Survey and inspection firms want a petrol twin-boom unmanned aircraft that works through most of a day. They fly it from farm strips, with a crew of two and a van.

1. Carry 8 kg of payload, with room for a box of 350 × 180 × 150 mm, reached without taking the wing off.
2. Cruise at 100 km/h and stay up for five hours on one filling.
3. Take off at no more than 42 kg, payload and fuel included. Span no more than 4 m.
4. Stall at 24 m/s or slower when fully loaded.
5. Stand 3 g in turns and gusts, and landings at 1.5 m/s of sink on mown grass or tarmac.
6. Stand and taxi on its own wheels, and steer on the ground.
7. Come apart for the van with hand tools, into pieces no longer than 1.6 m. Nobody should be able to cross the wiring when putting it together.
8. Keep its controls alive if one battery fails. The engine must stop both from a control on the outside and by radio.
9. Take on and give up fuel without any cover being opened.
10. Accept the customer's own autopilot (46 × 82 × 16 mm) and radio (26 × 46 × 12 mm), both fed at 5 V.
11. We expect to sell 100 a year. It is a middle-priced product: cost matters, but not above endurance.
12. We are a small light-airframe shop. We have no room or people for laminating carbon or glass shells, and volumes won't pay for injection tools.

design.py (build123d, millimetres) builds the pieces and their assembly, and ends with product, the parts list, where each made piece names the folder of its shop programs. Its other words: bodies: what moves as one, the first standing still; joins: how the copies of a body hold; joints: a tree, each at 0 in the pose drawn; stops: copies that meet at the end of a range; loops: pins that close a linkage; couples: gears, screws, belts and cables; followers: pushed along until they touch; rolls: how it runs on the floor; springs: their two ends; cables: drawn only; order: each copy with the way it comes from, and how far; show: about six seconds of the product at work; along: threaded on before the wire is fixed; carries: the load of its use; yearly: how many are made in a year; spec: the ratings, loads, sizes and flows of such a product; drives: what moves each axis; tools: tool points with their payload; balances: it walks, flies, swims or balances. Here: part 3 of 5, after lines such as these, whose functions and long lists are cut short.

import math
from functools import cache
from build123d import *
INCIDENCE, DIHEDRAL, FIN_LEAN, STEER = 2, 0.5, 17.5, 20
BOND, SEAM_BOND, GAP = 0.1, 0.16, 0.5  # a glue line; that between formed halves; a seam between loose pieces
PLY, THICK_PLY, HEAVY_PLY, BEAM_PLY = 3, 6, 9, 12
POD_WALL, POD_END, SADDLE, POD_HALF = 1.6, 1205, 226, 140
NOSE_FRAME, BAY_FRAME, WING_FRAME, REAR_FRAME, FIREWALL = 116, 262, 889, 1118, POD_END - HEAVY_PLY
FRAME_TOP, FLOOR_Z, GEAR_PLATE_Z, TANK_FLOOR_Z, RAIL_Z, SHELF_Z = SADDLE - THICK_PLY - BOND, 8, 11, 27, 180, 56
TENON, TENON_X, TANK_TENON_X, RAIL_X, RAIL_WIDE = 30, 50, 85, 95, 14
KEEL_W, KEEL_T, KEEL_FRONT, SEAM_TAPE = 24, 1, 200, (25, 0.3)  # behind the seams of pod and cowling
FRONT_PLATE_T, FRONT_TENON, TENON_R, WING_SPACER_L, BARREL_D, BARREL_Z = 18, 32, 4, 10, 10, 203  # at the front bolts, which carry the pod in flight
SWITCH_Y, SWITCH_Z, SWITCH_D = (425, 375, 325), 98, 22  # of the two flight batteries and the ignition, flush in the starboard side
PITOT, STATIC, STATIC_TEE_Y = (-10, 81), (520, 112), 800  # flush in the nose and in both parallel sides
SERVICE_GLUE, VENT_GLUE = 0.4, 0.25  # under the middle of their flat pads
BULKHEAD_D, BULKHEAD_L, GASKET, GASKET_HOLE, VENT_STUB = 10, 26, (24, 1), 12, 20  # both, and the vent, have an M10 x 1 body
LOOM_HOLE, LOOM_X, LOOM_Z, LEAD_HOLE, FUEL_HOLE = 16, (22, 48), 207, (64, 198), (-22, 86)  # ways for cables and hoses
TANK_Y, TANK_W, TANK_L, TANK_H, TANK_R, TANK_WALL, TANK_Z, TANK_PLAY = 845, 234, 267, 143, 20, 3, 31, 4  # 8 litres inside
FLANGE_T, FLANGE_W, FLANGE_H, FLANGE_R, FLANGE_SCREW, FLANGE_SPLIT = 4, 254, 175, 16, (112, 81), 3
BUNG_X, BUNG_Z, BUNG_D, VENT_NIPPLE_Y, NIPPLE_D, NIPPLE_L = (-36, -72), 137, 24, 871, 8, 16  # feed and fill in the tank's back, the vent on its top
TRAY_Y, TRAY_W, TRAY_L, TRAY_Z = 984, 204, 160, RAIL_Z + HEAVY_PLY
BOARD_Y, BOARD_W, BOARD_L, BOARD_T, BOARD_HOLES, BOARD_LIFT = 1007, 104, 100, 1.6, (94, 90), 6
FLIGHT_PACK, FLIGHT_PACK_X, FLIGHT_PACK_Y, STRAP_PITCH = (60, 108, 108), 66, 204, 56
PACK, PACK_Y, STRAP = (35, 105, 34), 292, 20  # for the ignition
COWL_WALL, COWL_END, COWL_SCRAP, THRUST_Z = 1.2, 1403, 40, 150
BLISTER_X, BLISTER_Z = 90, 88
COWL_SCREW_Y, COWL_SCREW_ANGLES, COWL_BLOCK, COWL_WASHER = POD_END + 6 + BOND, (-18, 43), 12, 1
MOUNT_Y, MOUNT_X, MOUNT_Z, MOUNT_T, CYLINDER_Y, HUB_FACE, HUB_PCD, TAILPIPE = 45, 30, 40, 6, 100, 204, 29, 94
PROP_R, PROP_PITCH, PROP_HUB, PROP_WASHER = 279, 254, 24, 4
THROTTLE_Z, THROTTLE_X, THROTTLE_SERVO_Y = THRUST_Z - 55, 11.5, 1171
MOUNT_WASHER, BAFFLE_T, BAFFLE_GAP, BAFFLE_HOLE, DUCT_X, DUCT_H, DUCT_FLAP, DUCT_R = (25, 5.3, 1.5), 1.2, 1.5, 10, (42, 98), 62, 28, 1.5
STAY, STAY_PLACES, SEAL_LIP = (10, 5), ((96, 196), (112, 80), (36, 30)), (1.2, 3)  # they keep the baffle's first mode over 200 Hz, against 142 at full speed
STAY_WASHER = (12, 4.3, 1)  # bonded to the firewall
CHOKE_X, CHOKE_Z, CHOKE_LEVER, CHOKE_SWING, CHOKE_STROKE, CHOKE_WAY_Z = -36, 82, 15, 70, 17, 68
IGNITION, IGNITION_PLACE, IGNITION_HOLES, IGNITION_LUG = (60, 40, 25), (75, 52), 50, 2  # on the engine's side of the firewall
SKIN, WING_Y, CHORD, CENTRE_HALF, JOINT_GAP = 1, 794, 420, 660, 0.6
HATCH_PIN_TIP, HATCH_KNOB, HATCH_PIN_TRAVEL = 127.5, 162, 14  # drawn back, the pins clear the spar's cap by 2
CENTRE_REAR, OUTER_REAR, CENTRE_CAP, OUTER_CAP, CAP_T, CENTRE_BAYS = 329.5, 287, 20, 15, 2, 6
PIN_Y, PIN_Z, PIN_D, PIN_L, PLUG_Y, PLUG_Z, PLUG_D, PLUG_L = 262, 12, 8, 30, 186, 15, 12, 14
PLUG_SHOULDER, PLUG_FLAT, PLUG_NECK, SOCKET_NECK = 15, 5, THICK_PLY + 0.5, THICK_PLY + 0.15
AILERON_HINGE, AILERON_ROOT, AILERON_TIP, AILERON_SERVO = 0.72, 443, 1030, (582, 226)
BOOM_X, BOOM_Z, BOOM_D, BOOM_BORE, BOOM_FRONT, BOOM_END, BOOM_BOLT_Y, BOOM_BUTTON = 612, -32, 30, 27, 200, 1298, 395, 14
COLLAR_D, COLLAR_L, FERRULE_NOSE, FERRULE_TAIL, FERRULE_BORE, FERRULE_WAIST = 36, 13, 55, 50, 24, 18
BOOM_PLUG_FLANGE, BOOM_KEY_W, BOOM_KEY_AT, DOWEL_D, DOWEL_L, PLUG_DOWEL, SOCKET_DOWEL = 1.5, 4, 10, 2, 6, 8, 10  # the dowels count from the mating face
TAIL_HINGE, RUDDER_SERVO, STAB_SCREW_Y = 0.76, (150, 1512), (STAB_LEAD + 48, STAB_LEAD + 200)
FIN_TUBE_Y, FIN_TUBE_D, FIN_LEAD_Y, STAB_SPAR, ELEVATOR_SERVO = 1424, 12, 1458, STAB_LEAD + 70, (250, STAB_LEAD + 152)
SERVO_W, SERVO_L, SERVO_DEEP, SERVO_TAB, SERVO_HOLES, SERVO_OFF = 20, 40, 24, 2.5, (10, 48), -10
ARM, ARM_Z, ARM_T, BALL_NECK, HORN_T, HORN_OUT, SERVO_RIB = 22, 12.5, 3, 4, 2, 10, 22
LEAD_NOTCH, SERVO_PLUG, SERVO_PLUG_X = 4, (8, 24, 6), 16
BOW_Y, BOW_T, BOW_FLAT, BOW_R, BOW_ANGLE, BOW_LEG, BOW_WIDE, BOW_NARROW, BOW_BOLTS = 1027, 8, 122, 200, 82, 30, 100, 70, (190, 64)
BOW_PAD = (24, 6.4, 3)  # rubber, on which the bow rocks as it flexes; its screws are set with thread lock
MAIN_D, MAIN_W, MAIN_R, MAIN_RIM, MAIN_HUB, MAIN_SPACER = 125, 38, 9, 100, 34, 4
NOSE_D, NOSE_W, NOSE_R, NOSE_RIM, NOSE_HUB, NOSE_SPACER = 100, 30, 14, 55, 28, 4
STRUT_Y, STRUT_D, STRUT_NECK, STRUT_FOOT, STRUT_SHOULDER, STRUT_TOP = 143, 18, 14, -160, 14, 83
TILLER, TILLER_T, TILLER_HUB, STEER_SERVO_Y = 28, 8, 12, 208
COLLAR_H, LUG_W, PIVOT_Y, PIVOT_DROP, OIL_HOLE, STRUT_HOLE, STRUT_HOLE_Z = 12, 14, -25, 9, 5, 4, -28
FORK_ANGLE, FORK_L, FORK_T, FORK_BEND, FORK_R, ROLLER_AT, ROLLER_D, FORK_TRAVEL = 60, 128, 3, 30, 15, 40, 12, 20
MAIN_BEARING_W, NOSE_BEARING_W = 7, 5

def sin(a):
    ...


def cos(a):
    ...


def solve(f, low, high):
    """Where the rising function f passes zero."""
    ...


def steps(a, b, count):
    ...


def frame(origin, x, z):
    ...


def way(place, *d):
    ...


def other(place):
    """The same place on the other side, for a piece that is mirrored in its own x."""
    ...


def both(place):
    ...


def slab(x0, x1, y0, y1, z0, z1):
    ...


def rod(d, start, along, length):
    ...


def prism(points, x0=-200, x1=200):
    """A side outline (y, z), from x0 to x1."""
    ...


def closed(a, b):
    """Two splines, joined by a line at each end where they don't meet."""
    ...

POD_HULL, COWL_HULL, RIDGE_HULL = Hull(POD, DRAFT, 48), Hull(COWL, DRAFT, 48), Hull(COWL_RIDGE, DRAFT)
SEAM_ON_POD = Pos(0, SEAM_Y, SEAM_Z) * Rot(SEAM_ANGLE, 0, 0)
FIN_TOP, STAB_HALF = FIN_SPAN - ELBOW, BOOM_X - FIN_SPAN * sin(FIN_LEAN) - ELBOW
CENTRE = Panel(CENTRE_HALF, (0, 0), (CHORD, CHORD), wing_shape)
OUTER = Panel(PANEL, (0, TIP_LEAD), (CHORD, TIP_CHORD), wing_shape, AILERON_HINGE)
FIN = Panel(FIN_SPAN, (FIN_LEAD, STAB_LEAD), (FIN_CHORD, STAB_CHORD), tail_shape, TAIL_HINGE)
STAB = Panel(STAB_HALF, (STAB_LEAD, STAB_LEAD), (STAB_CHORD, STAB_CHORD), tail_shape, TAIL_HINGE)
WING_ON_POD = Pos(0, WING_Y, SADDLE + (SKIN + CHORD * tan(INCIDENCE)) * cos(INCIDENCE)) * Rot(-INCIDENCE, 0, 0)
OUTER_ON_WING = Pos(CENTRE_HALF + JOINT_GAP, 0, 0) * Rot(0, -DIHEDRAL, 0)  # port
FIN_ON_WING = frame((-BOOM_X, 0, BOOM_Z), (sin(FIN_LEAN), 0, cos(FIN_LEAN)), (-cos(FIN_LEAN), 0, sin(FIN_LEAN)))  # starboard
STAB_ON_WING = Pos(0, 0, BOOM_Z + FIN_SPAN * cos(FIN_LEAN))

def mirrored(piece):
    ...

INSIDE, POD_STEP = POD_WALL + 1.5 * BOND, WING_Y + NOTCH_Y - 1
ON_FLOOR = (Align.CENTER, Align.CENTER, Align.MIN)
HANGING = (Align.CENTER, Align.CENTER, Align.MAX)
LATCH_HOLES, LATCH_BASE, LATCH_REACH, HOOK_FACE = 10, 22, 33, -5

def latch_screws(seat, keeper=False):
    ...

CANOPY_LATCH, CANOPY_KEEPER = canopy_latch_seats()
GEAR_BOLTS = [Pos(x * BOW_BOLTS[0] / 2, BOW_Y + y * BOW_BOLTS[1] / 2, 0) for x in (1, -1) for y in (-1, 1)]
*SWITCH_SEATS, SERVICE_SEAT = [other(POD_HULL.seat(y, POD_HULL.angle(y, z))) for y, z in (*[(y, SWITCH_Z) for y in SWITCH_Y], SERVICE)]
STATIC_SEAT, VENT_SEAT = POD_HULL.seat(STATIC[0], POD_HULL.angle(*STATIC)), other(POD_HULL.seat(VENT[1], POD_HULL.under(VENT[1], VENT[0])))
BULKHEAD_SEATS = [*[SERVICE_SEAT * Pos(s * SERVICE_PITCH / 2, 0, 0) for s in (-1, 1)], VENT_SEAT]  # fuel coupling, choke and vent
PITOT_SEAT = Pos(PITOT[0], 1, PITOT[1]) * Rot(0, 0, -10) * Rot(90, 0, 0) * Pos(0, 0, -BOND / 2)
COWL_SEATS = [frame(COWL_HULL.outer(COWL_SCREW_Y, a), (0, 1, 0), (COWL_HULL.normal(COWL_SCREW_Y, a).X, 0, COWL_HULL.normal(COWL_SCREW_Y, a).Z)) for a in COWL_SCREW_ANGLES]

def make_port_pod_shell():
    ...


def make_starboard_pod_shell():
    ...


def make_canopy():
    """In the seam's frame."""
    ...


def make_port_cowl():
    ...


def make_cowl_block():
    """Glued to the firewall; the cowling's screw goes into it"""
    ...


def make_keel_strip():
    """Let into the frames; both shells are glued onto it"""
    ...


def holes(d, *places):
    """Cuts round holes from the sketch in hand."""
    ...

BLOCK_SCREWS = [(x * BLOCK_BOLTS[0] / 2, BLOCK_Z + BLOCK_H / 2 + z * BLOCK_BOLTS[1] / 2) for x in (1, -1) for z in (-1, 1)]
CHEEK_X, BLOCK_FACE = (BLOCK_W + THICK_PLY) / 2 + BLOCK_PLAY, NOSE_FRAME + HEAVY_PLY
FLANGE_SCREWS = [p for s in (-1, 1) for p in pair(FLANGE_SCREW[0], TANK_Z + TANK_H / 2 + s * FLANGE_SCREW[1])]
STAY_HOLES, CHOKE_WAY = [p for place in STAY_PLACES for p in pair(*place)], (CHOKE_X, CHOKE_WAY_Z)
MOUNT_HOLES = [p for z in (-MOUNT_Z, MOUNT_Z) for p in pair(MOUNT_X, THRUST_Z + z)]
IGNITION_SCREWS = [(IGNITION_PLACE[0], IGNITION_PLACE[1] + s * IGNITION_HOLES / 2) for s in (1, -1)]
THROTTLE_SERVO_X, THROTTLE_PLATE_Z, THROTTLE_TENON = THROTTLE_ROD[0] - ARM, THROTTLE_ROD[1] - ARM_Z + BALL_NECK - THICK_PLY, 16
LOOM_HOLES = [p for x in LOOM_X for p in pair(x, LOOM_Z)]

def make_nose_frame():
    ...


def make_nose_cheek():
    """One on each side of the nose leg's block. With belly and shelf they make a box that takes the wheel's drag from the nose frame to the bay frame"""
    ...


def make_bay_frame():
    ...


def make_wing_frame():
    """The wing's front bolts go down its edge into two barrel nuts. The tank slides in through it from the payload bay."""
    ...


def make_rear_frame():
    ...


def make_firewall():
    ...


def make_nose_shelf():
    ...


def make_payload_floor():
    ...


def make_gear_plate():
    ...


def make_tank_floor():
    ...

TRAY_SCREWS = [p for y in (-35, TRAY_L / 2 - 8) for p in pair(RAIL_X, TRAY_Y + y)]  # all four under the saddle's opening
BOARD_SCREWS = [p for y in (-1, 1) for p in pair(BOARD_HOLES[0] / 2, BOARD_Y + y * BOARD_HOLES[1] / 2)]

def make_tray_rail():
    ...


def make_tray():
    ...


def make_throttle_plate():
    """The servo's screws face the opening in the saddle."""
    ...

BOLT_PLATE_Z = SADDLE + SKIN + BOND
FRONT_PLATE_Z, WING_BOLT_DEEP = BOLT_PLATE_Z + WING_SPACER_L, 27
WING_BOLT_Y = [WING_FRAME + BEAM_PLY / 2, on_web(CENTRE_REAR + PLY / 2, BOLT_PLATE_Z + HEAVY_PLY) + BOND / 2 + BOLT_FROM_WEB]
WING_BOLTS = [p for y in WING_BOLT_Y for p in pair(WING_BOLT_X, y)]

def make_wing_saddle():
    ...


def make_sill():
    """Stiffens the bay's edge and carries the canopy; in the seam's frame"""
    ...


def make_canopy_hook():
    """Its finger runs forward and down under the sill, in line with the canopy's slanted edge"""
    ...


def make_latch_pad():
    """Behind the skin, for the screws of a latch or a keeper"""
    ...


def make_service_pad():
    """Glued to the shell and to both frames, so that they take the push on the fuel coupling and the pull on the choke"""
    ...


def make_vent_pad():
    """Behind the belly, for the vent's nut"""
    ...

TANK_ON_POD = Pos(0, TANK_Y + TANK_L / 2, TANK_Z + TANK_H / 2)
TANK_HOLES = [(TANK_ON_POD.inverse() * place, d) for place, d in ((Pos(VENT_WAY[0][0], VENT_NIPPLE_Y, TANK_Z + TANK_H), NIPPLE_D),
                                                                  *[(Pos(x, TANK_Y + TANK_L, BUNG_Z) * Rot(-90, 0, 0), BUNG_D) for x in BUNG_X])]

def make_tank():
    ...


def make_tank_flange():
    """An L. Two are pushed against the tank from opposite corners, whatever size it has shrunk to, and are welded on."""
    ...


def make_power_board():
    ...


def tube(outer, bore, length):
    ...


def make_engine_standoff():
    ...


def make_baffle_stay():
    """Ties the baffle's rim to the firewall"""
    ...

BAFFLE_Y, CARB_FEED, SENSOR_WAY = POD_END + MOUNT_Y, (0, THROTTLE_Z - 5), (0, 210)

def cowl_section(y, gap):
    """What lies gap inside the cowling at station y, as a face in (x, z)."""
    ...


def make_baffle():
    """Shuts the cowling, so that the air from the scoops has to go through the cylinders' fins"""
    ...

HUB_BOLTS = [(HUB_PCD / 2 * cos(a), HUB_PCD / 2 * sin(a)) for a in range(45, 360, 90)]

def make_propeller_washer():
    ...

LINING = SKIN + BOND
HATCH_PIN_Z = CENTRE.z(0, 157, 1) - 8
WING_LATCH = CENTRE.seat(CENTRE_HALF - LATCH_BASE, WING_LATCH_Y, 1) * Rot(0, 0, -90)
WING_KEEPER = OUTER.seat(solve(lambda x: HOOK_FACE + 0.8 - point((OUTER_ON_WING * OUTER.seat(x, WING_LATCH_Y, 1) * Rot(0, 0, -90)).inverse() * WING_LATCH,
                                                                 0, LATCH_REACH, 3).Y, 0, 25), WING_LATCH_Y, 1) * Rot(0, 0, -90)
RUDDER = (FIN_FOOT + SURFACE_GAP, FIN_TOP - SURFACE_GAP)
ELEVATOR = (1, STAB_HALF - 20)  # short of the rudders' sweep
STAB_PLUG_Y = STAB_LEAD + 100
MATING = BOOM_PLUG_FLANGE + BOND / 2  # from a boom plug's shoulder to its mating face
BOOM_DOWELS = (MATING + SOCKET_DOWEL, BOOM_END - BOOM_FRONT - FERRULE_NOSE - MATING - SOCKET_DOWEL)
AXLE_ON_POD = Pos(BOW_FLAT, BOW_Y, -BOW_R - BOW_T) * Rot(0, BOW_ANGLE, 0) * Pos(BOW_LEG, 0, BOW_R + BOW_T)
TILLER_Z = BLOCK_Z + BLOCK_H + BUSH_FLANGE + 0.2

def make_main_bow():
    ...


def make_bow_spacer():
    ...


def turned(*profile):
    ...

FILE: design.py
def tiller_outline():
    with BuildSketch() as lever:
        Polygon((-TILLER_HUB, -TILLER_HUB), (8, -TILLER_HUB), (18, -5), (TILLER + 6, -5), (TILLER + 6, 5), (18, 5), (8, TILLER_HUB), (-TILLER_HUB, TILLER_HUB), align=None)
        fillet(lever.vertices(), 4)
        holes(STRUT_NECK, (0, 0))
        holes(3.2, (TILLER, 0))
    return lever.face()


def make_tiller():
    with BuildPart() as tiller:
        extrude(tiller_outline(), TILLER_T, (0, 0, 1))
        add(rod(4.1, (0, 0, TILLER_T / 2), (0, 1, 0), 20), mode=Mode.SUBTRACT)
    return tiller.part


# ================================================================ bought parts, to their catalogue sizes
def hexagon(across, z, high):
    return Solid.extrude(Face(Wire.make_polygon([(across / 2 / cos(30) * cos(a), across / 2 / cos(30) * sin(a), z) for a in range(0, 360, 60)])), (0, 0, high))


def screw(d, length, head, key):
    """head: its outline from the bearing face up."""
    top = head[-1][1]
    with BuildPart() as piece:
        add(turned((0, -length), (0.39 * d, -length), (d / 2, 0.12 * d - length), (d / 2, 0), *head, (0, top)))
        add(hexagon(key, 0.45 * top, top), mode=Mode.SUBTRACT)
    return piece.part


@cache
def cap_screw(d, length):  # ISO 4762
    r, key = {3: (2.75, 2.5), 4: (3.5, 3), 5: (4.25, 4), 6: (5, 5), 8: (6.5, 6)}[d]
    return screw(d, length, [(r, 0), (r, 0.9 * d), (0.9 * r, d)], key)


@cache
def button_screw(d, length):  # ISO 7380
    r, high, key = {3: (2.85, 1.65, 2), 4: (3.8, 2.2, 2.5), 6: (5.25, 3.3, 4)}[d]
    return screw(d, length, [(r, 0), (r, 0.15 * high), (0.9 * r, 0.4 * high), (0.43 * r, high)], key)


@cache
def tapping_screw(d, length):
    r, high = 0.95 * d, 0.83 * d
    with BuildPart() as piece:
        add(turned((0, -length), (0.1 * d, -length), (d / 2, 0.8 * d - length), (d / 2, 0), (r, 0), (r, 0.58 * high), (0.66 * r, high), (0, high)))
        with Locations(Pos(0, 0, high), Pos(0, 0, high) * Rot(0, 0, 90)):
            Box(r, 0.2 * d, high, mode=Mode.SUBTRACT)
    return piece.part


@cache
def lock_nut(d):  # ISO 10511
    across, metal, high = {3: (5.5, 2.4, 3.9), 4: (7, 3.2, 5), 5: (8, 4.7, 6.2), 6: (10, 5.2, 7), 8: (13, 6.8, 9.2)}[d]
    with BuildPart() as nut:
        add([hexagon(across, 0, metal), Solid.make_cone(0.47 * across, 0.4 * across, high - metal, Plane.XY.offset(metal))])
        Cylinder(d / 2, 3 * high, mode=Mode.SUBTRACT)
    return nut.part


def make_rod_nut():  # ISO 4032 M3
    with BuildPart() as nut:
        add(hexagon(5.5, 0, 2.4))
        Cylinder(1.5, 6, mode=Mode.SUBTRACT)
    return nut.part


def threaded_rod(length):
    with BuildPart() as piece:
        Cylinder(1.5, length, align=HANGING)
    return piece.part


def make_insert():
    with BuildPart() as insert:
        Cylinder(2.5, 6, align=HANGING)
        Cylinder(2, 6, align=HANGING, mode=Mode.SUBTRACT)
    return insert.part


def tee_nut(d, barrel, length, flange):
    return turned((d / 2, -1), (flange / 2, -1), (flange / 2, 0), (barrel / 2, 0), (barrel / 2, length), (d / 2, length))


def make_barrel_nut():
    """Its thread lies along z; the slot in its end turns it."""
    with BuildPart() as nut:
        Cylinder(BARREL_D / 2, BEAM_PLY, rotation=(90, 0, 0))
        Cylinder(3, 2 * BARREL_D, mode=Mode.SUBTRACT)
        add(slab(-0.6, 0.6, -BEAM_PLY, 1.5 - BEAM_PLY / 2, -BARREL_D, BARREL_D), mode=Mode.SUBTRACT)
    return nut.part


def tyre(outer, wide, corner, rim):
    with BuildPart() as piece:
        with BuildSketch(Plane.XZ) as section:
            with Locations((rim / 2 + 0.02, 0)):
                Rectangle((outer - rim) / 2 - 0.02, wide, align=(Align.MIN, Align.CENTER))
            fillet(section.vertices().group_by(Axis.X)[-1], corner)
            fillet(section.vertices().group_by(Axis.X)[0], 1.5)
        revolve(axis=Axis.Z)
    return piece.part


def make_servo():
    """The case, from the underside of its tabs; its output stands at the origin."""
    with BuildPart() as case:
        with BuildSketch(Plane.XY.offset(-SERVO_DEEP)), Locations((0, SERVO_OFF)):
            RectangleRounded(SERVO_W, SERVO_L, 2)
        extrude(amount=SERVO_DEEP + 10)
        with BuildSketch(), Locations((0, SERVO_OFF)):
            RectangleRounded(SERVO_W - 1, 54.5, 2)
            with GridLocations(*SERVO_HOLES, 2, 2):
                Circle(1.6, mode=Mode.SUBTRACT)
        extrude(amount=SERVO_TAB)
        add(rod(14, (0, 0, 10), (0, 0, 1), 1.5))
        add(rod(6, (0, 0, 4), (0, 0, 1), 10), mode=Mode.SUBTRACT)
    return case.part


def lever_outline():
    with BuildSketch() as lever:
        Polygon((-6, -6), (6, -6), (4, ARM + 4), (-4, ARM + 4), align=None)
        fillet(lever.vertices(), 3.5)
        holes(3.2, (0, ARM))
    return lever.face()


def make_servo_output():
    """Spline, arm and centre screw."""
    with BuildPart() as output:
        extrude(Pos(0, 0, ARM_Z) * lever_outline(), ARM_T, (0, 0, 1))
        add([rod(5.9, (0, 0, 4.1), (0, 0, 1), ARM_Z + ARM_T - 2.6), rod(9, (0, 0, 11.6), (0, 0, 1), 1)])
    return output.part


def make_link_ball():
    with BuildPart() as ball:
        Sphere(3.5)
        Box(8, 8, 5.6, mode=Mode.INTERSECT)
        add(rod(4.4, (0, 0, 0), (0, 0, 1), BALL_NECK))
        Cylinder(1.5, 12, mode=Mode.SUBTRACT)
    return ball.part


SOCKET_L, SOCKET_THREAD = 20, 11


def make_link_socket():
    with BuildPart() as socket:
        Cylinder(5, 3)
        add([slab(4, 9, -2.5, 2.5, -1.5, 1.5), rod(5.6, (8, 0, 0), (1, 0, 0), SOCKET_L - 8)])
        Sphere(3.55, mode=Mode.SUBTRACT)
        add(rod(3, (SOCKET_L, 0, 0), (-1, 0, 0), SOCKET_THREAD), mode=Mode.SUBTRACT)
    return socket.part


CARBURETTOR = Pos(THROTTLE_X, POD_END + CYLINDER_Y, THROTTLE_Z) * Rot(0, 90, 0)
ENGINE_ON_POD = Pos(0, POD_END, THRUST_Z)
SILENCER_X, SILENCER_BOLTS, SILENCER_FOOT = 62, 16, -76
SILENCER_WASHER = (10, 5.3, 1)  # ISO 7089


def make_engine():
    """Mounting plate, crankcase, finned cylinders, plug caps and carburettor; from the firewall, on the thrust line.
    The carburettor has a stop for the choke's cable, and its two needles face the cowling's belly outlet, where a screwdriver reaches them with the engine stopped."""
    y, carb, choke = CYLINDER_Y, THROTTLE_Z - THRUST_Z, CHOKE_Z - THRUST_Z
    with BuildPart() as engine:
        with BuildSketch(Plane.XZ.offset(-MOUNT_Y)):
            RectangleRounded(2 * MOUNT_X + 16, 2 * MOUNT_Z + 16, 8)
            with GridLocations(2 * MOUNT_X, 2 * MOUNT_Z, 2, 2):
                Circle(2.75, mode=Mode.SUBTRACT)
        extrude(amount=-MOUNT_T)
        add([rod(62, (0, MOUNT_Y + MOUNT_T, 0), (0, 1, 0), 84), Solid.make_cone(26, 18, 35, Plane((0, 135, 0), z_dir=(0, 1, 0))),
             rod(44, (-96, y, 0), (1, 0, 0), 192), rod(18, (-119, y, 0), (1, 0, 0), 238), slab(-14, 14, y - 15, y + 15, carb - 18, -25),
             rod(26, (0, y, carb - 30), (0, 0, 1), 12), rod(4, (0, y - 23, carb - 5), (0, 1, 0), 8), slab(-5, 5, 158, 169, 15, 27)])
        add([slab(CHOKE_X - 4, -13, y - 16, y - 14, CHOKE_WAY_Z - THRUST_Z - 4, choke), *[rod(4, (x, y + 14, choke + 2), (0, 1, 0), 11) for x in (-6, 6)]])
        add([rod(2, (CHOKE_X, y - 17, CHOKE_WAY_Z - THRUST_Z), (0, 1, 0), 4), rod(4, (10, y, choke), (-1, 0, 0), 30),
             *[slab(x - 0.4, x + 0.4, y + 23.5, y + 26, choke - 1, choke + 5) for x in (-6, 6)]], mode=Mode.SUBTRACT)
        for side in (1, -1):
            with BuildSketch(*[Plane.YZ.offset(side * x - 1) for x in range(40, 97, 7)]), Locations((y, 0)):
                RectangleRounded(62, 58, 12)
            extrude(amount=2)
            add(slab(side * SILENCER_X - 12, side * SILENCER_X + 12, y - 22, y + 22, -32, -10))
            add([rod(5, (side * SILENCER_X, y + d, -32), (0, 0, 1), 12) for d in (-SILENCER_BOLTS, SILENCER_BOLTS)], mode=Mode.SUBTRACT)
        add([rod(17.1, (0, 120, 0), (0, 1, 0), 60), rod(6, (-10, y, carb), (1, 0, 0), 30), rod(18, (0, y, carb - 31), (0, 0, 1), 18)], mode=Mode.SUBTRACT)
    return engine.part


def make_crankshaft():
    """Its nose and the propeller's hub, along z from the hub's face."""
    with BuildPart() as shaft:
        add(turned((0, 120.1 - HUB_FACE), (8.5, 120.1 - HUB_FACE), (8.5, 170.2 - HUB_FACE), (14, 170.2 - HUB_FACE), (14, -22), (21, -16), (21, 0), (5, 0),
                   (5, PROP_HUB + PROP_WASHER), (0, PROP_HUB + PROP_WASHER)))
        add([rod(5, (x, y, 0), (0, 0, -1), 14) for x, y in HUB_BOLTS], mode=Mode.SUBTRACT)
    return shaft.part


def make_throttle_shaft():
    with BuildPart() as shaft:
        extrude(Pos(0, 0, ARM_Z) * lever_outline(), ARM_T, (0, 0, 1))
        add([rod(5.9, (0, 0, -THROTTLE_X - 9.9), (0, 0, 1), THROTTLE_X + 10 + ARM_Z), rod(9, (0, 0, 14.1 - THROTTLE_X), (0, 0, 1), 2)])
    return shaft.part


def make_choke_shaft():
    """Along z from its lever, whose eye lies on y."""
    with BuildPart() as shaft:
        with BuildSketch(), Locations((0, CHOKE_LEVER / 2)):
            SlotCenterToCenter(CHOKE_LEVER, 6, 90)
        extrude(amount=0.75, both=True)
        add([rod(3.9, (0, 0, 0), (0, 0, 1), 9.9 - CHOKE_X), rod(7, (0, 0, -CHOKE_X - 16.1), (0, 0, 1), 2)])
    return shaft.part


def make_silencer():
    """The port one."""
    y, z = CYLINDER_Y, BLISTER_Z - THRUST_Z
    with BuildPart() as can:
        with BuildSketch(Plane.XZ.offset(-y - 45)), Locations((78, z + 2)):
            RectangleRounded(56, 32, 11)
        extrude(amount=80)
        add([slab(SILENCER_X - 12, SILENCER_X + 12, y - 22, y + 22, SILENCER_FOOT, -32), rod(14, (BLISTER_X, y, z), (0, 1, 0), TAILPIPE)])
        add([rod(11, (BLISTER_X, y + 40, z), (0, 1, 0), TAILPIPE), *[rod(5.5, (SILENCER_X, y + d, -90), (0, 0, 1), 60) for d in (-SILENCER_BOLTS, SILENCER_BOLTS)]], mode=Mode.SUBTRACT)
    return can.part


def make_propeller():
    """Seen from behind it turns anticlockwise, as the engine does, and drives the air aft."""
    def section(r, chord, thick):
        twist = math.degrees(math.atan(PROP_PITCH / (2 * math.pi * max(r, 75))))
        sides = [[Vector(0, chord * (0.45 - s * s), side * (0.4 + thick * (1.7 if side < 0 else 0.8) * s * (1 - s * s))) for s in steps(0, 1, 8)] for side in (1, -1)]
        return Pos(r, 0, PROP_HUB / 2) * Rot(-twist, 0, 0) * closed(*sides)

    blade = Solid.make_loft([section(*row) for row in ((15, 32, 15), (60, 42, 12), (105, 50, 9), (150, 50, 7), (195, 45, 5.5), (235, 36, 4), (PROP_R, 16, 1.5))])
    with BuildPart() as propeller:
        Cylinder(27, PROP_HUB, align=ON_FLOOR)
        add([blade, blade.rotate(Axis.Z, 180)])
        add([rod(d, (x, y, -5), (0, 0, 1), 40) for d, (x, y) in [(10.1, (0, 0)), *[(5.5, p) for p in HUB_BOLTS]]], mode=Mode.SUBTRACT)
    return propeller.part


def case(x, y, z, r=3):
    with BuildPart() as box:
        with BuildSketch():
            RectangleRounded(x, y, r)
        extrude(amount=z)
    return box.part


def make_ignition_box():
    with BuildPart() as box:
        add(case(*IGNITION))
        with BuildSketch():
            SlotOverall(IGNITION_HOLES + 12, 12, 90)
            holes(3.2, (0, IGNITION_HOLES / 2), (0, -IGNITION_HOLES / 2))
        extrude(amount=IGNITION_LUG)
    return box.part


def strap(wide, high, floor):
    """A hook-and-loop strap round a battery and the plate under it."""
    with BuildPart() as loop:
        with BuildSketch(Plane.XZ), Locations((0, (high - floor) / 2)):
            RectangleRounded(wide + 2, high + floor + 2, 1)
            Rectangle(wide, high + floor, mode=Mode.SUBTRACT)
        extrude(amount=STRAP / 2, both=True)
    return loop.part


def make_toggle_latch():
    """Closed: base, lever and wire loop."""
    with BuildPart() as latch:
        add([slab(-6, 6, -12, 14, 0, 1), slab(-6, 6, -17, 14, 5, 6), slab(-6, -5, 7, 14, 0, 6), slab(5, 6, 7, 14, 0, 6)])
        add([*[rod(1.6, (x, 9, 3), (0, 1, 0), LATCH_REACH - 8.5) for x in (-7, 7)], *[rod(1.4, (-7, y, 3), (1, 0, 0), 14) for y in (10, LATCH_REACH - 0.1)]])
        add([c for p in latch_screws(Pos()) for c in (p * rod(2.4, (0, 0, -1), (0, 0, 1), 3), p * rod(4.6, (0, 0, 3), (0, 0, 1), 4))], mode=Mode.SUBTRACT)
    return latch.part


def make_latch_keeper():
    with BuildPart() as keeper:
        add([slab(-8, 8, -8, 4, 0, 1), slab(-3, 3, HOOK_FACE - 1.5, HOOK_FACE, 0, 7), slab(-3, 3, HOOK_FACE, HOOK_FACE + 1.5, 6, 7)])
        add([p * rod(2.4, (0, 0, -1), (0, 0, 1), 3) for p in latch_screws(Pos(), True)], mode=Mode.SUBTRACT)
    return keeper.part


def make_hatch_latch():
    front, rear = HATCH_KNOB - 8, HATCH_KNOB + HATCH_PIN_TRAVEL + 6
    with BuildPart() as body:
        add(prism([(front, -3.5), (rear, -3.5), *[(y, CENTRE.z(0, y, 1, LINING) - HATCH_PIN_Z) for y in (rear, front)]], -4.5, 4.5))
        add([rod(3.1, (0, rear - 2.9, 0), (0, -1, 0), 45), slab(-1.3, 1.3, HATCH_KNOB - 1.3, HATCH_KNOB + HATCH_PIN_TRAVEL + 1.3, 0, 20)], mode=Mode.SUBTRACT)
    return body.part


def make_hatch_pin():
    with BuildPart() as pin:
        add([rod(3, (0, HATCH_PIN_TIP, 0), (0, 1, 0), HATCH_KNOB + 3 - HATCH_PIN_TIP), rod(2.4, (0, HATCH_KNOB, 0), (0, 0, 1), 9.2)])
    return pin.part


SWITCH_DEEP, SWITCH_LUG, PITOT_L, BARB_L, BARB_DEEP, CHOKE_GUIDE_L = 30, 5, 30, 12, 3, 34


def plug(*outside):
    """Keyed; its tapered nose finds the socket as the joint closes, and its contacts float. outside: its outline from the back to the mating face."""
    return turned((0, -PLUG_L), *outside, (3.5, 0), (3.5, 4.5), (2.5, 6), (0, 6)).fuse(slab(-0.7, 0.7, 0, 4.4, 0, 4))


def socket(*outside):
    """outside: its outline from the mating face to the back."""
    return turned((4.3, 0), *outside, (0, PLUG_L), (0, 6.5), (3.9, 6.5), (3.9, 0.8)).cut(slab(-1.1, 1.1, 0, 4.8, 0, 6.5))


def make_lead_plug():
    """Its flat clocks it in a D hole, and its shoulder stops it; so do the socket's."""
    r, shoulder = PLUG_D / 2, PLUG_SHOULDER / 2
    with BuildPart() as piece:
        add(plug((shoulder, -PLUG_L), (shoulder, -PLUG_NECK), (r, -PLUG_NECK), (r, 0)))
        add(slab(-10, 10, -10, -PLUG_FLAT, -PLUG_L, 0), mode=Mode.SUBTRACT)
    return piece.part


def make_lead_socket():
    r, shoulder = PLUG_D / 2, PLUG_SHOULDER / 2
    with BuildPart() as piece:
        add(socket((r, 0), (r, SOCKET_NECK), (shoulder, SOCKET_NECK), (shoulder, PLUG_L)))
        add(slab(-10, 10, -10, -PLUG_FLAT, 0, PLUG_L), mode=Mode.SUBTRACT)
    return piece.part


def make_boom_plug():
    """Its flange stops it. In the fairing a key in its groove clocks it, and in the ferrule a dowel."""
    r, flange, groove = FERRULE_BORE / 2 - BOND, BOOM_BORE / 2 - BOND, BOOM_KEY_W / 2 + BOND
    with BuildPart() as piece:
        add(plug((r - 0.5, -PLUG_L), (r, 0.5 - PLUG_L), (r, -BOOM_PLUG_FLANGE), (flange, -BOOM_PLUG_FLANGE), (flange, -0.5), (flange - 0.5, 0)))
        add([slab(-groove, groove, -15, -BOOM_KEY_AT, -PLUG_L, -BOOM_PLUG_FLANGE), rod(DOWEL_D + BOND, (0, flange - DOWEL_L - BOND, -PLUG_DOWEL), (0, 1, 0), 10)], mode=Mode.SUBTRACT)
    return piece.part


def make_boom_socket():
    """A dowel through the boom's underside sets its depth and its angle."""
    r = BOOM_BORE / 2 - BOND
    with BuildPart() as piece:
        add(socket((r, 0), (r, PLUG_L - 0.5), (r - 0.5, PLUG_L)))
        add(rod(DOWEL_D + BOND, (0, BOOM_D / 2 - DOWEL_L - 2 * BOND, SOCKET_DOWEL), (0, 1, 0), 10), mode=Mode.SUBTRACT)
    return piece.part


def make_dowel():  # ISO 2338
    return turned((0, 0), (DOWEL_D / 2, 0), (DOWEL_D / 2, DOWEL_L), (0, DOWEL_L))


def make_switch():
    with BuildPart() as switch:
        add(turned((0, 6 - SWITCH_DEEP), (SWITCH_D / 2, 6 - SWITCH_DEEP), (SWITCH_D / 2, 0), (12.5, 0), (12.5, 0.6), (11.5, 1.5), (8, 1.5), (8, 1.2), (0, 1.2)))
        add([slab(x - 0.4, x + 0.4, -3, 3, -SWITCH_DEEP, 6 - SWITCH_DEEP) for x in (-SWITCH_LUG, SWITCH_LUG)])
    return switch.part


def panel_nut(d, across, high):
    with BuildPart() as nut:
        add(hexagon(across, 0, high))
        Cylinder(d / 2, 3 * high, mode=Mode.SUBTRACT)
    return nut.part


def make_pitot_probe():
    return turned((1.25, -PITOT_L), (2, -PITOT_L), (2, 0), (4.5, 0), (4.5, 0.4), (2, 1), (1.25, 1))


def make_static_port():
    """Its nose lies flush in the skin; its barb points aft along the wall."""
    with BuildPart() as port:
        add([rod(4, (0, 0, POD_WALL + BOND), (0, 0, -1), 3), rod(10, (0, 0, 0), (0, 0, -1), 2 * BARB_DEEP), rod(3, (0, 0, -BARB_DEEP), (1, 0, 0), BARB_L)])
        add([rod(1.2, (0, 0, -BARB_DEEP), (0, 0, 1), 10), rod(1.5, (-1, 0, -BARB_DEEP), (1, 0, 0), BARB_L + 2)], mode=Mode.SUBTRACT)
    return port.part


def make_static_tee():
    with BuildPart() as tee:
        Box(6, 6, 2 * BARB_DEEP, align=HANGING)
        add([rod(3, (-BARB_L, 0, -BARB_DEEP), (1, 0, 0), 2 * BARB_L), rod(3, (0, 0, -BARB_DEEP), (0, 1, 0), BARB_L)])
        add([rod(1.5, (-BARB_L, 0, -BARB_DEEP), (1, 0, 0), 2 * BARB_L), rod(1.4, (0, 0, -BARB_DEEP), (0, 1, 0), BARB_L)], mode=Mode.SUBTRACT)
    return tee.part


def make_fuel_fitting():
    """Its union nut grips the hose."""
    with BuildPart() as fitting:
        add([rod(5, (0, 0, -6), (0, 0, 1), NIPPLE_L + 6), hexagon(11, 1, 3), hexagon(9, NIPPLE_L - 8, 8)])
        Cylinder(1.25, 40, mode=Mode.SUBTRACT)
    return fitting.part


def make_tank_bung():
    """Carries the feed line, or the line that fills and empties the tank; the line's pick-up comes out with it."""
    with BuildPart() as bung:
        add([turned((0, -NIPPLE_L), (2, -NIPPLE_L), (2, -8), (9.5, -8), (9.5, 1), (16, 1), (16, 4), (14, 6), (2.5, 6), (2.5, NIPPLE_L), (0, NIPPLE_L)), hexagon(9, NIPPLE_L - 8, 8)])
        Cylinder(1.25, 40, mode=Mode.SUBTRACT)
    return bung.part


def bulkhead(length, flange):
    """The outline of an M10 x 1 body, from its inner end to the face of its flange."""
    r = BULKHEAD_D / 2
    return [(r - 0.8, -length), (r - 0.8, -17), (r, -16), (r, 0), (flange / 2, 0), (flange / 2, 0.8), (flange / 2 - 1, 1.5)]


def make_fuel_coupling():
    """It shuts by itself when the pump's probe is pulled out."""
    return turned((0, -BULKHEAD_L), *bulkhead(BULKHEAD_L, GASKET[0] - 2), (3, 1.5), (3, -2), (0, -2))


def make_fuel_vent():
    """Its stub lets an overflow fall clear of the belly."""
    return turned((1.5, -BULKHEAD_L), *bulkhead(BULKHEAD_L, GASKET[0] - 2), (2.5, 1.5), (2.5, VENT_STUB), (1.5, VENT_STUB))


def make_choke_guide():
    return turned((0.8, -CHOKE_GUIDE_L), *bulkhead(CHOKE_GUIDE_L, GASKET[0] - 6), (2.05, 1.5), (2.05, -10), (3.1, -10), (3.1, -13.2 - CHOKE_STROKE), (0.8, -13.2 - CHOKE_STROKE))


def make_choke_knob():
    end = -13 - CHOKE_STROKE
    return turned((0, end), (3, end), (3, end + 3), (2, end + 3), (2, 1.5), (4, 1.5), (4, 5), (8, 7), (8, 9), (6.5, 10), (0, 10))


def make_bulkhead_gasket():
    """Its sleeve lines the hole, so that no petrol reaches the shell's cut edge."""
    return turned((BULKHEAD_D / 2, -POD_WALL), (GASKET_HOLE / 2, -POD_WALL), (GASKET_HOLE / 2, 0), (GASKET[0] / 2, 0), (GASKET[0] / 2, GASKET[1]), (BULKHEAD_D / 2, GASKET[1]))


def make_baffle_seal():
    """A silicone channel, bonded round the baffle's rim with high-temperature RTV; it bears on the cowling"""
    wall, reach = SEAL_LIP
    with BuildPart() as channel:
        with BuildSketch(Plane.XZ.offset(-wall)):
            add(cowl_section(BAFFLE_Y + wall, BOND / 2))
            add(cowl_section(BAFFLE_Y, BAFFLE_GAP + reach), mode=Mode.SUBTRACT)
        extrude(amount=BAFFLE_T + 2 * wall)
        with BuildSketch(Plane.XZ):
            add(cowl_section(BAFFLE_Y, BAFFLE_GAP - BOND / 2))
        extrude(amount=BAFFLE_T, mode=Mode.SUBTRACT)
    return channel.part


def seal(hole, core, length):
    """A flanged sleeve that is squeezed by a sixth between its core and the tank's hole."""
    r = core / 2 + (hole - core) / 2 * 1.2
    return turned((core / 2, -length), (hole / 2 - 0.3, -length), (r, 1.5 - length), (r, 0), (r + 1.2, 0), (r + 1.2, 1), (core / 2, 1))


def make_pick_up():
    """Lies on the tank's floor, along y."""
    with BuildPart() as weight:
        add([rod(14, (0, 0, 7), (0, 1, 0), 14), rod(4, (0, 14, 7), (0, 1, 0), 4)])
    return weight.part


def make_grommet(hole, bore, length):
    r = hole / 2
    return turned((bore / 2, -length), (r - 0.4, -length), (r + 0.2, 1 - length), (r + 0.2, 0), (r + 1.5, 0), (r + 1.5, 1.5), (bore / 2, 1.5))


def cap_strip(web):
    with BuildPart() as strip:
        Box(web.x1 - web.x0 - 0.2, web.cap, CAP_T)
    return strip.part


def make_carbon_pin():
    return turned((0, 0), (PIN_D / 2 - 1, 0), (PIN_D / 2, 1), (PIN_D / 2, PIN_L), (0, PIN_L))

def make_boom():
    """Roll-wrapped carbon tube, supplied cut and drilled."""
    with BuildPart() as boom:
        add(tube(BOOM_D, BOOM_BORE, BOOM_END - BOOM_FRONT))
        add([rod(4.2, (-20, 0, BOOM_END - BOOM_FRONT - BOOM_BUTTON), (1, 0, 0), 40), rod(4.2, (0, -20, BOOM_BOLT_Y - BOOM_FRONT), (0, 1, 0), 40)], mode=Mode.SUBTRACT)
        add([rod(DOWEL_D + BOND, (0, 0, z), (0, 1, 0), 20) for z in BOOM_DOWELS], mode=Mode.SUBTRACT)
    return boom.part


# ================================================================ where everything lies
AFT, TO_PORT, FLIP = Rot(-90, 0, 0), Rot(0, 90, 0), Rot(180, 0, 0)  # turn z aft, to port, and over
STRUT_ON_POD = Pos(0, STRUT_Y, 0) * Rot(0, 0, -STEER)
FORK_ON_POD = STRUT_ON_POD * Pos(0, PIVOT_Y, STRUT_FOOT - PIVOT_DROP) * Rot(-FORK_ANGLE, 0, 0)
NOSE_WHEEL_ON_POD, MAIN_WHEEL_ON_POD = FORK_ON_POD * Pos(0, FORK_L, 0) * TO_PORT, AXLE_ON_POD * Pos(0, 0, MAIN_SPACER + MAIN_HUB / 2)


def lowest(angle, wheel, d, wide, corner):
    place = Rot(-angle, 0, 0) * wheel
    lean = abs(way(place, 0, 0, 1).Z)
    return place.position.Z - (d / 2 - corner) * math.sqrt(1 - lean ** 2) - (wide / 2 - corner) * lean - corner


# The aircraft stands nose up on its three wheels.
MAIN_TYRE, NOSE_TYRE = (MAIN_WHEEL_ON_POD, MAIN_D, MAIN_W, MAIN_R), (NOSE_WHEEL_ON_POD, NOSE_D, NOSE_W, NOSE_R)
GROUND_ANGLE = solve(lambda a: lowest(a, *NOSE_TYRE) - lowest(a, *MAIN_TYRE), 0, 10)
POD_AT = Pos(0, 0, -lowest(GROUND_ANGLE, *MAIN_TYRE)) * Rot(-GROUND_ANGLE, 0, 0)
WING_AT, SEAM_AT, STRUT_AT, FORK_AT, ENGINE_AT = [POD_AT * p for p in (WING_ON_POD, SEAM_ON_POD, STRUT_ON_POD, FORK_ON_POD, ENGINE_ON_POD)]
STAB_AT, NOSE_WHEEL_AT, HUB_AT = WING_AT * STAB_ON_WING, POD_AT * NOSE_WHEEL_ON_POD, ENGINE_AT * Pos(0, HUB_FACE, 0) * AFT
OUTER_AT, AXLE_AT = both(WING_AT * OUTER_ON_WING), both(POD_AT * AXLE_ON_POD)  # port, starboard
FIN_AT = both(WING_AT * FIN_ON_WING)[::-1]  # port, starboard
TANK_AT = POD_AT * TANK_ON_POD
VENT_AT, *BUNG_AT = [TANK_AT * place for place, _ in TANK_HOLES]  # the bungs: feed, fill
PICK_UP_AT = [POD_AT * Pos(x, TANK_Y + TANK_L - 26, TANK_Z + TANK_WALL) * Rot(0, 0, 180) for x in BUNG_X]
FLANGE_AT = [POD_AT * Pos(0, WING_FRAME, TANK_Z + TANK_H / 2) * Rot(90, 0, 0) * Rot(0, 0, turn) for turn in (0, 180)]
GROMMET_AT = [POD_AT * Pos(x, y, z) * AFT for y, places in ((WING_FRAME + BEAM_PLY, LOOM_HOLES), (POD_END, (LEAD_HOLE, FUEL_HOLE, CHOKE_WAY))) for x, z in places]
BOARD_AT = POD_AT * Pos(0, BOARD_Y, TRAY_Z + PLY + BOARD_LIFT)
BOOM_AT = both(WING_AT * Pos(BOOM_X, BOOM_FRONT, BOOM_Z) * AFT)
FERRULE_AT = [p * Pos(0, 0, BOOM_END - BOOM_FRONT) for p in BOOM_AT]


def on_outer(place, turn=Pos()):
    """On both outer panels; turn brings a piece that isn't symmetric in its x into the mirrored lie."""
    return [OUTER_AT[0] * place, other(OUTER_AT[0] * place) * turn]


def on_fin(place, turn=Pos()):
    return [other(FIN_AT[1] * place) * turn, FIN_AT[1] * place]


class Linkage:
    """A servo on its seat, its arm turned by turn, and a rod with two ball links to the lever whose underside is at lever."""

    def __init__(self, seat, turn, lever, thick):
        self.seat, self.arm = seat, seat * Rot(0, 0, turn)
        self.balls = [self.arm * Pos(0, ARM, ARM_Z - BALL_NECK), lever * Pos(0, 0, -BALL_NECK)]
        self.ball_screws = [self.arm * Pos(0, ARM, ARM_Z + ARM_T), lever * Pos(0, 0, thick)]
        self.screws = [seat * Pos(x * SERVO_HOLES[0] / 2, SERVO_OFF + y * SERVO_HOLES[1] / 2, SERVO_TAB) for x in (-1, 1) for y in (-1, 1)]
        a, b = [p.position for p in self.balls]
        self.run = run = (b - a).normalized()
        square = lambda v: v - run * run.dot(v)
        self.sockets = [frame(p.position, run * s, square(way(p, 0, 0, 1))) for p, s in zip(self.balls, (1, -1))]
        self.length = 2 * math.floor(((b - a).length - 2 * (SOCKET_L - SOCKET_THREAD) - 2) / 2)
        self.rod = frame((a + b) / 2 + run * self.length / 2, way(seat, 0, 0, 1), run)


def surface_linkages(place, panel, servo):
    """For the surface that is drawn, and for its mirrored twin."""
    seat, lever = place * panel.servo_at(*servo), place * panel.horn_at(servo) * Pos(HORN_T / 2, 0, 0) * Rot(0, -90, 0)
    return [Linkage(seat, 90, lever, HORN_T), Linkage(other(seat), -90, other(lever), HORN_T)]


STEER_SEAT = POD_AT * Pos(0, STEER_SERVO_Y, SHELF_Z + THICK_PLY) * Rot(0, 0, 180)
THROTTLE_SEAT, THROTTLE_AT = POD_AT * Pos(THROTTLE_SERVO_X, THROTTLE_SERVO_Y, THROTTLE_PLATE_Z + THICK_PLY), POD_AT * CARBURETTOR * Rot(0, 0, -90)
LINKS = [*surface_linkages(OUTER_AT[0], OUTER, AILERON_SERVO), *surface_linkages(FIN_AT[1], FIN, RUDDER_SERVO)[::-1], *surface_linkages(STAB_AT, STAB, ELEVATOR_SERVO),
         Linkage(STEER_SEAT, 90 - math.degrees(math.asin(TILLER * sin(STEER) / ARM)), STRUT_AT * Pos(TILLER, 0, TILLER_Z), TILLER_T),
         Linkage(THROTTLE_SEAT, -90, THROTTLE_AT * Pos(0, ARM, ARM_Z), ARM_T)]
HINGE_AT = [*on_outer(OUTER.hinge_at(AILERON_ROOT, AILERON_TIP)), *on_fin(FIN.hinge_at(*RUDDER)), *both(STAB_AT * STAB.hinge_at(*ELEVATOR))]
HORN_AT = [*on_outer(OUTER.horn_at(AILERON_SERVO)), *on_fin(FIN.horn_at(RUDDER_SERVO)), *both(STAB_AT * STAB.horn_at(ELEVATOR_SERVO))]
LATCH_AT = [*both(POD_AT * CANOPY_LATCH), *both(WING_AT * WING_LATCH)]
KEEPER_AT = [*both(POD_AT * CANOPY_KEEPER), *on_outer(WING_KEEPER)]
PAD_DEPTHS = [POD_WALL + 0.2] * 2 + [SKIN + 0.12] * 2
COWL_BLOCK_AT = [q for p in COWL_SEATS for q in both(POD_AT * p * Pos(0, 0, -COWL_WALL - COWL_WASHER))]
FLIGHT_PACK_AT = both(POD_AT * Pos(FLIGHT_PACK_X, FLIGHT_PACK_Y, SHELF_Z + THICK_PLY))
PACK_AT = POD_AT * Pos(0, PACK_Y, FLOOR_Z + THICK_PLY) * Rot(0, 0, 90)
ON_TRAY = TRAY_Z + PLY + BOND
AUTOPILOT, RECEIVER, AIRSPEED, GNSS = (46, 82, 16), (26, 46, 12), (22, 30, 10), (34, 34, 12)
CUT_OFF, IGNITION_FUSE = (20, 40, 10), (10, 26, 10)
AUTOPILOT_AT, RECEIVER_AT, AIRSPEED_AT = [POD_AT * Pos(x, y, ON_TRAY) for x, y in ((78, 1002), (-78, 1026), (-78, 972))]
IGNITION_AT, CUT_OFF_AT = [POD_AT * Pos(x, y, z) * AFT for x, y, z in ((IGNITION_PLACE[0], POD_END, IGNITION_PLACE[1]), (LEAD_HOLE[0], POD_END + BOND, 120))]
GNSS_AT = SEAM_AT * Pos(0, -549, BOND)
IGNITION_FUSE_AT = POD_AT * Pos(-121, BAY_FRAME + PLY + BOND, 80) * AFT
SWITCH_AT, BULKHEAD_AT = [POD_AT * p for p in SWITCH_SEATS], [POD_AT * p for p in BULKHEAD_SEATS]
COUPLING_AT, CHOKE_KNOB_AT, OUTLET_AT = [p * Pos(0, 0, GASKET[1]) for p in BULKHEAD_AT]
BULKHEAD_NUT_AT = [p * Pos(0, 0, -POD_WALL - glue - THICK_PLY) * FLIP for p, glue in zip(BULKHEAD_AT, (SERVICE_GLUE, SERVICE_GLUE, VENT_GLUE))]
CHOKE_AT = POD_AT * Pos(CHOKE_X, POD_END + CYLINDER_Y, CHOKE_Z) * Rot(CHOKE_SWING / 2 - 90, 0, 0) * TO_PORT  # open
STATIC_AT = [p * Pos(0, 0, -POD_WALL - BOND) * Rot(0, 0, turn) for p, turn in zip(both(POD_AT * STATIC_SEAT), (0, 180))]
TEE_AT = POD_AT * POD_HULL.seat(STATIC_TEE_Y, 90) * Pos(0, 0, -POD_WALL - SEAM_TAPE[1] - 4 * BOND) * Rot(0, 0, -90)
STAY_AT = [POD_AT * Pos(x, POD_END, z) * AFT for x, z in STAY_HOLES]
LEAD_SIDE = [1, -1, -1, 1, -1, 1]  # the side of each flap's servo from which its lead comes; its plug lies on the other
SERVO_PLUG_AT = [link.seat * Pos(-side * SERVO_PLUG_X, SERVO_OFF, -THICK_PLY - BOND - SERVO_PLUG[2]) for link, side in zip(LINKS, LEAD_SIDE)]
WING_PLUG_AT = both(WING_AT * Pos(CENTRE_HALF + BOND, PLUG_Y, PLUG_Z) * Rot(0, -90, 0))
STAB_PLUG_AT = both(STAB_AT * Pos(STAB_HALF, STAB_PLUG_Y, 0) * Rot(0, -90, 0))
BOOM_PLUG_AT = [*[p * Pos(0, 0, -FERRULE_NOSE - MATING) * Rot(0, 180, 0) for p in FERRULE_AT], *[p * Pos(0, 0, MATING) for p in BOOM_AT]]
DOWEL_AT = [*[p * Pos(0, BOOM_D / 2 - BOND - DOWEL_L, SOCKET_DOWEL) * AFT for p in BOOM_PLUG_AT],
            *[p * Pos(0, BOOM_BORE / 2 - 1.5 * BOND - DOWEL_L, -PLUG_DOWEL) * AFT for p in BOOM_PLUG_AT[:2]]]
STAB_SCREW_AT = [q for y in STAB_SCREW_Y for q in both(STAB_AT * Pos(STAB_HALF, y, 0) * TO_PORT)]
SILENCER_SCREW_AT = [ENGINE_AT * Pos(s * SILENCER_X, CYLINDER_Y + d, SILENCER_FOOT) * FLIP for s in (1, -1) for d in (-SILENCER_BOLTS, SILENCER_BOLTS)]
FORK_BOLT_AT = [FORK_AT * Pos(0, y, 0) * TO_PORT for y in (0, ROLLER_AT)]
FORK_OUT = LUG_W / 2 + BOND + FORK_T
MOUNT_AT = [POD_AT * Pos(x, POD_END, z) * AFT for x, z in MOUNT_HOLES]
GEAR_AT = [POD_AT * p for p in GEAR_BOLTS]
WING_BOLT_AT = [POD_AT * Pos(x, y, FRONT_PLATE_Z + FRONT_PLATE_T if y == WING_BOLT_Y[0] else BOLT_PLATE_Z + HEAVY_PLY) for x, y in WING_BOLTS]
BLOCK_SCREW_AT = [POD_AT * Pos(x, NOSE_FRAME, z) * AFT for x, z in BLOCK_SCREWS]
BEARING_AT = [p * Pos(0, 0, MAIN_SPACER + z) for p in AXLE_AT for z in (0, MAIN_HUB - MAIN_BEARING_W)]
NOSE_BEARING_AT = [NOSE_WHEEL_AT * Pos(0, 0, z) for z in (-NOSE_HUB / 2, NOSE_HUB / 2 - NOSE_BEARING_W)]
HALF_TURN = Rot(0, 0, 180)


def copies(piece, places):
    return [place * piece for place in places]


def up(places, z, turn=Pos()):
    return [place * Pos(0, 0, z) * turn for place in places]


if __name__ == "__main__":
    assembly = Compound(children=[
        POD_AT * make_wing_frame(),  # Wing frame-1
        POD_AT * make_nose_frame(),  # Nose frame-1
        POD_AT * make_bay_frame(),  # Bay frame-1
        POD_AT * make_rear_frame(),  # Rear frame-1
        POD_AT * make_firewall(),  # Firewall-1
        POD_AT * make_nose_shelf(),  # Nose shelf-1
        *copies(make_nose_cheek(), both(POD_AT * Pos(CHEEK_X, 0, 0))),  # Nose cheek
        POD_AT * make_payload_floor(),  # Payload floor-1
        POD_AT * make_gear_plate(),  # Gear plate-1
        POD_AT * make_tank_floor(),  # Tank floor-1
        *copies(make_tray_rail(), both(POD_AT * Pos(RAIL_X, 0, 0))),  # Tray rail
        POD_AT * make_tray(),  # Tray-1
        POD_AT * make_throttle_plate(),  # Throttle plate-1
        POD_AT * make_wing_saddle(),  # Wing saddle-1
        SEAM_AT * make_sill(),  # Sill-1
        POD_AT * make_keel_strip(),  # Keel strip-1
        POD_AT * make_port_pod_shell(),  # Port pod shell-1
        POD_AT * make_starboard_pod_shell(),  # Starboard pod shell-1
        POD_AT * POD_HULL.tape(90, POD_WALL + 2.5 * BOND, 760, POD_STEP - 4),  # Hump tape-1
        SEAM_AT * make_canopy(),  # Canopy-1
        SEAM_AT * make_canopy_hook(),  # Canopy hook-1
        POD_AT * make_port_cowl(),  # Port cowl-1
        POD_AT * mirrored(make_port_cowl()),  # Starboard cowl-1
        POD_AT * COWL_HULL.tape(-90, COWL_WALL + BOND, POD_END + 4, 1360),  # Cowl keel tape-1
        POD_AT * RIDGE_HULL.tape(90, COWL_WALL + BOND, POD_END + 4, COWL_END - 20),  # Cowl ridge tape-1
        *copies(make_cowl_block(), COWL_BLOCK_AT),  # Cowl block
        *copies(tube(7, 3.2, COWL_WASHER), COWL_BLOCK_AT),  # Cowl washer
        *copies(tapping_screw(2.9, 13), up(COWL_BLOCK_AT, COWL_WASHER + COWL_WALL + 0.07)),  # Cowl screw
        *copies(make_toggle_latch(), up(LATCH_AT, 0.02)),  # Toggle latch
        *copies(make_latch_keeper(), up(KEEPER_AT, 0.02)),  # Latch keeper
        *copies(make_latch_pad(), [p * Pos(0, 0, -d) * Rot(0, 0, turn) for seats, turn in ((LATCH_AT, 0), (KEEPER_AT, 90)) for p, d in zip(seats, PAD_DEPTHS)]),  # Latch pad
        *copies(tapping_screw(2.2, 9.5), [q for seats in (LATCH_AT, KEEPER_AT) for p in up(seats, 1.02) for q in latch_screws(p, seats is KEEPER_AT)]),  # Latch screw
        TANK_AT * make_tank(),  # Tank-1
        *copies(make_tank_flange(), FLANGE_AT),  # Tank flange
        *copies(tapping_screw(2.9, 13), [POD_AT * Pos(x, WING_FRAME - FLANGE_T, z) * Rot(90, 0, 0) for x, z in FLANGE_SCREWS]),  # Tank screw
        VENT_AT * make_fuel_fitting(),  # Fuel fitting-1
        VENT_AT * seal(NIPPLE_D, 5, 6),  # Fitting seal-1
        *copies(make_tank_bung(), BUNG_AT),  # Tank bung
        *copies(seal(BUNG_D, 19, 8), BUNG_AT),  # Bung seal
        *copies(make_pick_up(), PICK_UP_AT),  # Fuel pick-up
        POD_AT * SERVICE_SEAT * Pos(-BOND, 0, -POD_WALL - SERVICE_GLUE) * make_service_pad(),  # Service pad-1
        POD_AT * VENT_SEAT * Pos(0, 0, -POD_WALL - VENT_GLUE) * make_vent_pad(),  # Vent pad-1
        COUPLING_AT * make_fuel_coupling(),  # Fuel coupling-1
        OUTLET_AT * make_fuel_vent(),  # Fuel vent-1
        CHOKE_KNOB_AT * make_choke_guide(),  # Choke guide-1
        CHOKE_KNOB_AT * make_choke_knob(),  # Choke knob-1
        *copies(make_bulkhead_gasket(), BULKHEAD_AT),  # Bulkhead gasket
        *copies(panel_nut(BULKHEAD_D, 16, 5), BULKHEAD_NUT_AT),  # Bulkhead nut
        *copies(case(25, 120, 1.5), both(POD_AT * Pos(70, 1035, TANK_FLOOR_Z + PLY))),  # Tank pad
        *copies(make_grommet(LOOM_HOLE, 12, HEAVY_PLY), GROMMET_AT),  # Grommet
        *copies(tapping_screw(2.2, 9.5), [POD_AT * Pos(x, y, TRAY_Z + PLY) for x, y in TRAY_SCREWS]),  # Tray screw
        BOARD_AT * make_power_board(),  # Power board-1
        *copies(tube(6, 3.2, BOARD_LIFT), [POD_AT * Pos(x, y, TRAY_Z + PLY) for x, y in BOARD_SCREWS]),  # Board spacer
        *copies(cap_screw(3, 16), [POD_AT * Pos(x, y, TRAY_Z + PLY + BOARD_LIFT + BOARD_T) for x, y in BOARD_SCREWS]),  # Board screw
        *copies(lock_nut(3), [POD_AT * Pos(x, y, TRAY_Z) * FLIP for x, y in BOARD_SCREWS]),  # Board nut
        AUTOPILOT_AT * case(*AUTOPILOT),  # Autopilot-1
        RECEIVER_AT * case(*RECEIVER),  # Receiver-1
        AIRSPEED_AT * case(*AIRSPEED),  # Airspeed sensor-1
        GNSS_AT * case(*GNSS, 14),  # Satellite receiver-1
        POD_AT * PITOT_SEAT * make_pitot_probe(),  # Pitot probe-1
        *copies(make_static_port(), STATIC_AT),  # Static port
        TEE_AT * make_static_tee(),  # Static tee-1
        *copies(make_switch(), SWITCH_AT),  # Switch
        *copies(panel_nut(SWITCH_D, 25, 3), up(SWITCH_AT, -POD_WALL - 0.08, FLIP)),  # Switch nut
        IGNITION_FUSE_AT * case(*IGNITION_FUSE, 2),  # Ignition fuse-1
        PACK_AT * case(*PACK),  # Battery-1
        PACK_AT * strap(PACK[0], PACK[2], THICK_PLY),  # Battery strap-1
        *copies(case(*FLIGHT_PACK), FLIGHT_PACK_AT),  # Flight battery
        *copies(strap(FLIGHT_PACK[0], FLIGHT_PACK[2], THICK_PLY), [p * Pos(0, s * STRAP_PITCH / 2, 0) for p in FLIGHT_PACK_AT for s in (1, -1)]),  # Flight battery strap
        *copies(tube(*MOUNT_WASHER), [*MOUNT_AT, *up(MOUNT_AT, -HEAVY_PLY, FLIP)]),  # Engine washer
        *copies(make_engine_standoff(), up(MOUNT_AT, MOUNT_WASHER[2])),  # Engine standoff
        POD_AT * Pos(0, BAFFLE_Y, 0) * make_baffle(),  # Baffle-1
        *copies(make_grommet(BAFFLE_HOLE, 7, 3), [POD_AT * Pos(x, BAFFLE_Y, z) * AFT for x, z in (CARB_FEED, SENSOR_WAY, CHOKE_WAY)]),  # Baffle grommet
        POD_AT * Pos(0, BAFFLE_Y, 0) * make_baffle_seal(),  # Baffle seal-1
        *copies(tube(*STAY_WASHER), STAY_AT),  # Stay washer
        *copies(make_baffle_stay(), up(STAY_AT, STAY_WASHER[2])),  # Baffle stay
        *copies(cap_screw(4, 55), up(STAY_AT, MOUNT_Y)),  # Stay screw
        *copies(tee_nut(4, 5.5, 5, 13), up(STAY_AT, -HEAVY_PLY)),  # Stay tee nut
        *copies(cap_screw(5, 70), up(MOUNT_AT, MOUNT_Y + MOUNT_T)),  # Engine screw
        *copies(lock_nut(5), up(MOUNT_AT, -HEAVY_PLY - MOUNT_WASHER[2], FLIP)),  # Engine nut
        ENGINE_AT * make_engine(),  # Engine-1
        HUB_AT * make_crankshaft(),  # Crankshaft-1
        THROTTLE_AT * make_throttle_shaft(),  # Throttle shaft-1
        CHOKE_AT * make_choke_shaft(),  # Choke shaft-1
        ENGINE_AT * make_silencer(),  # Port silencer-1
        ENGINE_AT * mirrored(make_silencer()),  # Starboard silencer-1
        *copies(tube(*SILENCER_WASHER), SILENCER_SCREW_AT),  # Silencer washer
        *copies(cap_screw(5, 55), up(SILENCER_SCREW_AT, SILENCER_WASHER[2])),  # Silencer screw
        IGNITION_AT * make_ignition_box(),  # Ignition box-1
        *copies(tapping_screw(2.9, 9.5), [POD_AT * Pos(x, POD_END + IGNITION_LUG, z) * AFT for x, z in IGNITION_SCREWS]),  # Ignition screw
        CUT_OFF_AT * case(*CUT_OFF),  # Ignition cut-off-1
        HUB_AT * make_propeller(),  # Propeller-1
        HUB_AT * Pos(0, 0, PROP_HUB) * make_propeller_washer(),  # Propeller washer-1
        *copies(cap_screw(5, 40), [HUB_AT * Pos(x, y, PROP_HUB + PROP_WASHER) for x, y in HUB_BOLTS]),  # Propeller screw
        POD_AT * Pos(0, BOW_Y, 0) * make_main_bow(),  # Main bow-1

        *copies(tube(*BOW_PAD), GEAR_AT),  # Bow pad
        *copies(make_bow_spacer(), up(GEAR_AT, BOW_PAD[2])),  # Bow spacer
        *copies(button_screw(6, 30), up(GEAR_AT, -BOW_T, FLIP)),  # Bow screw
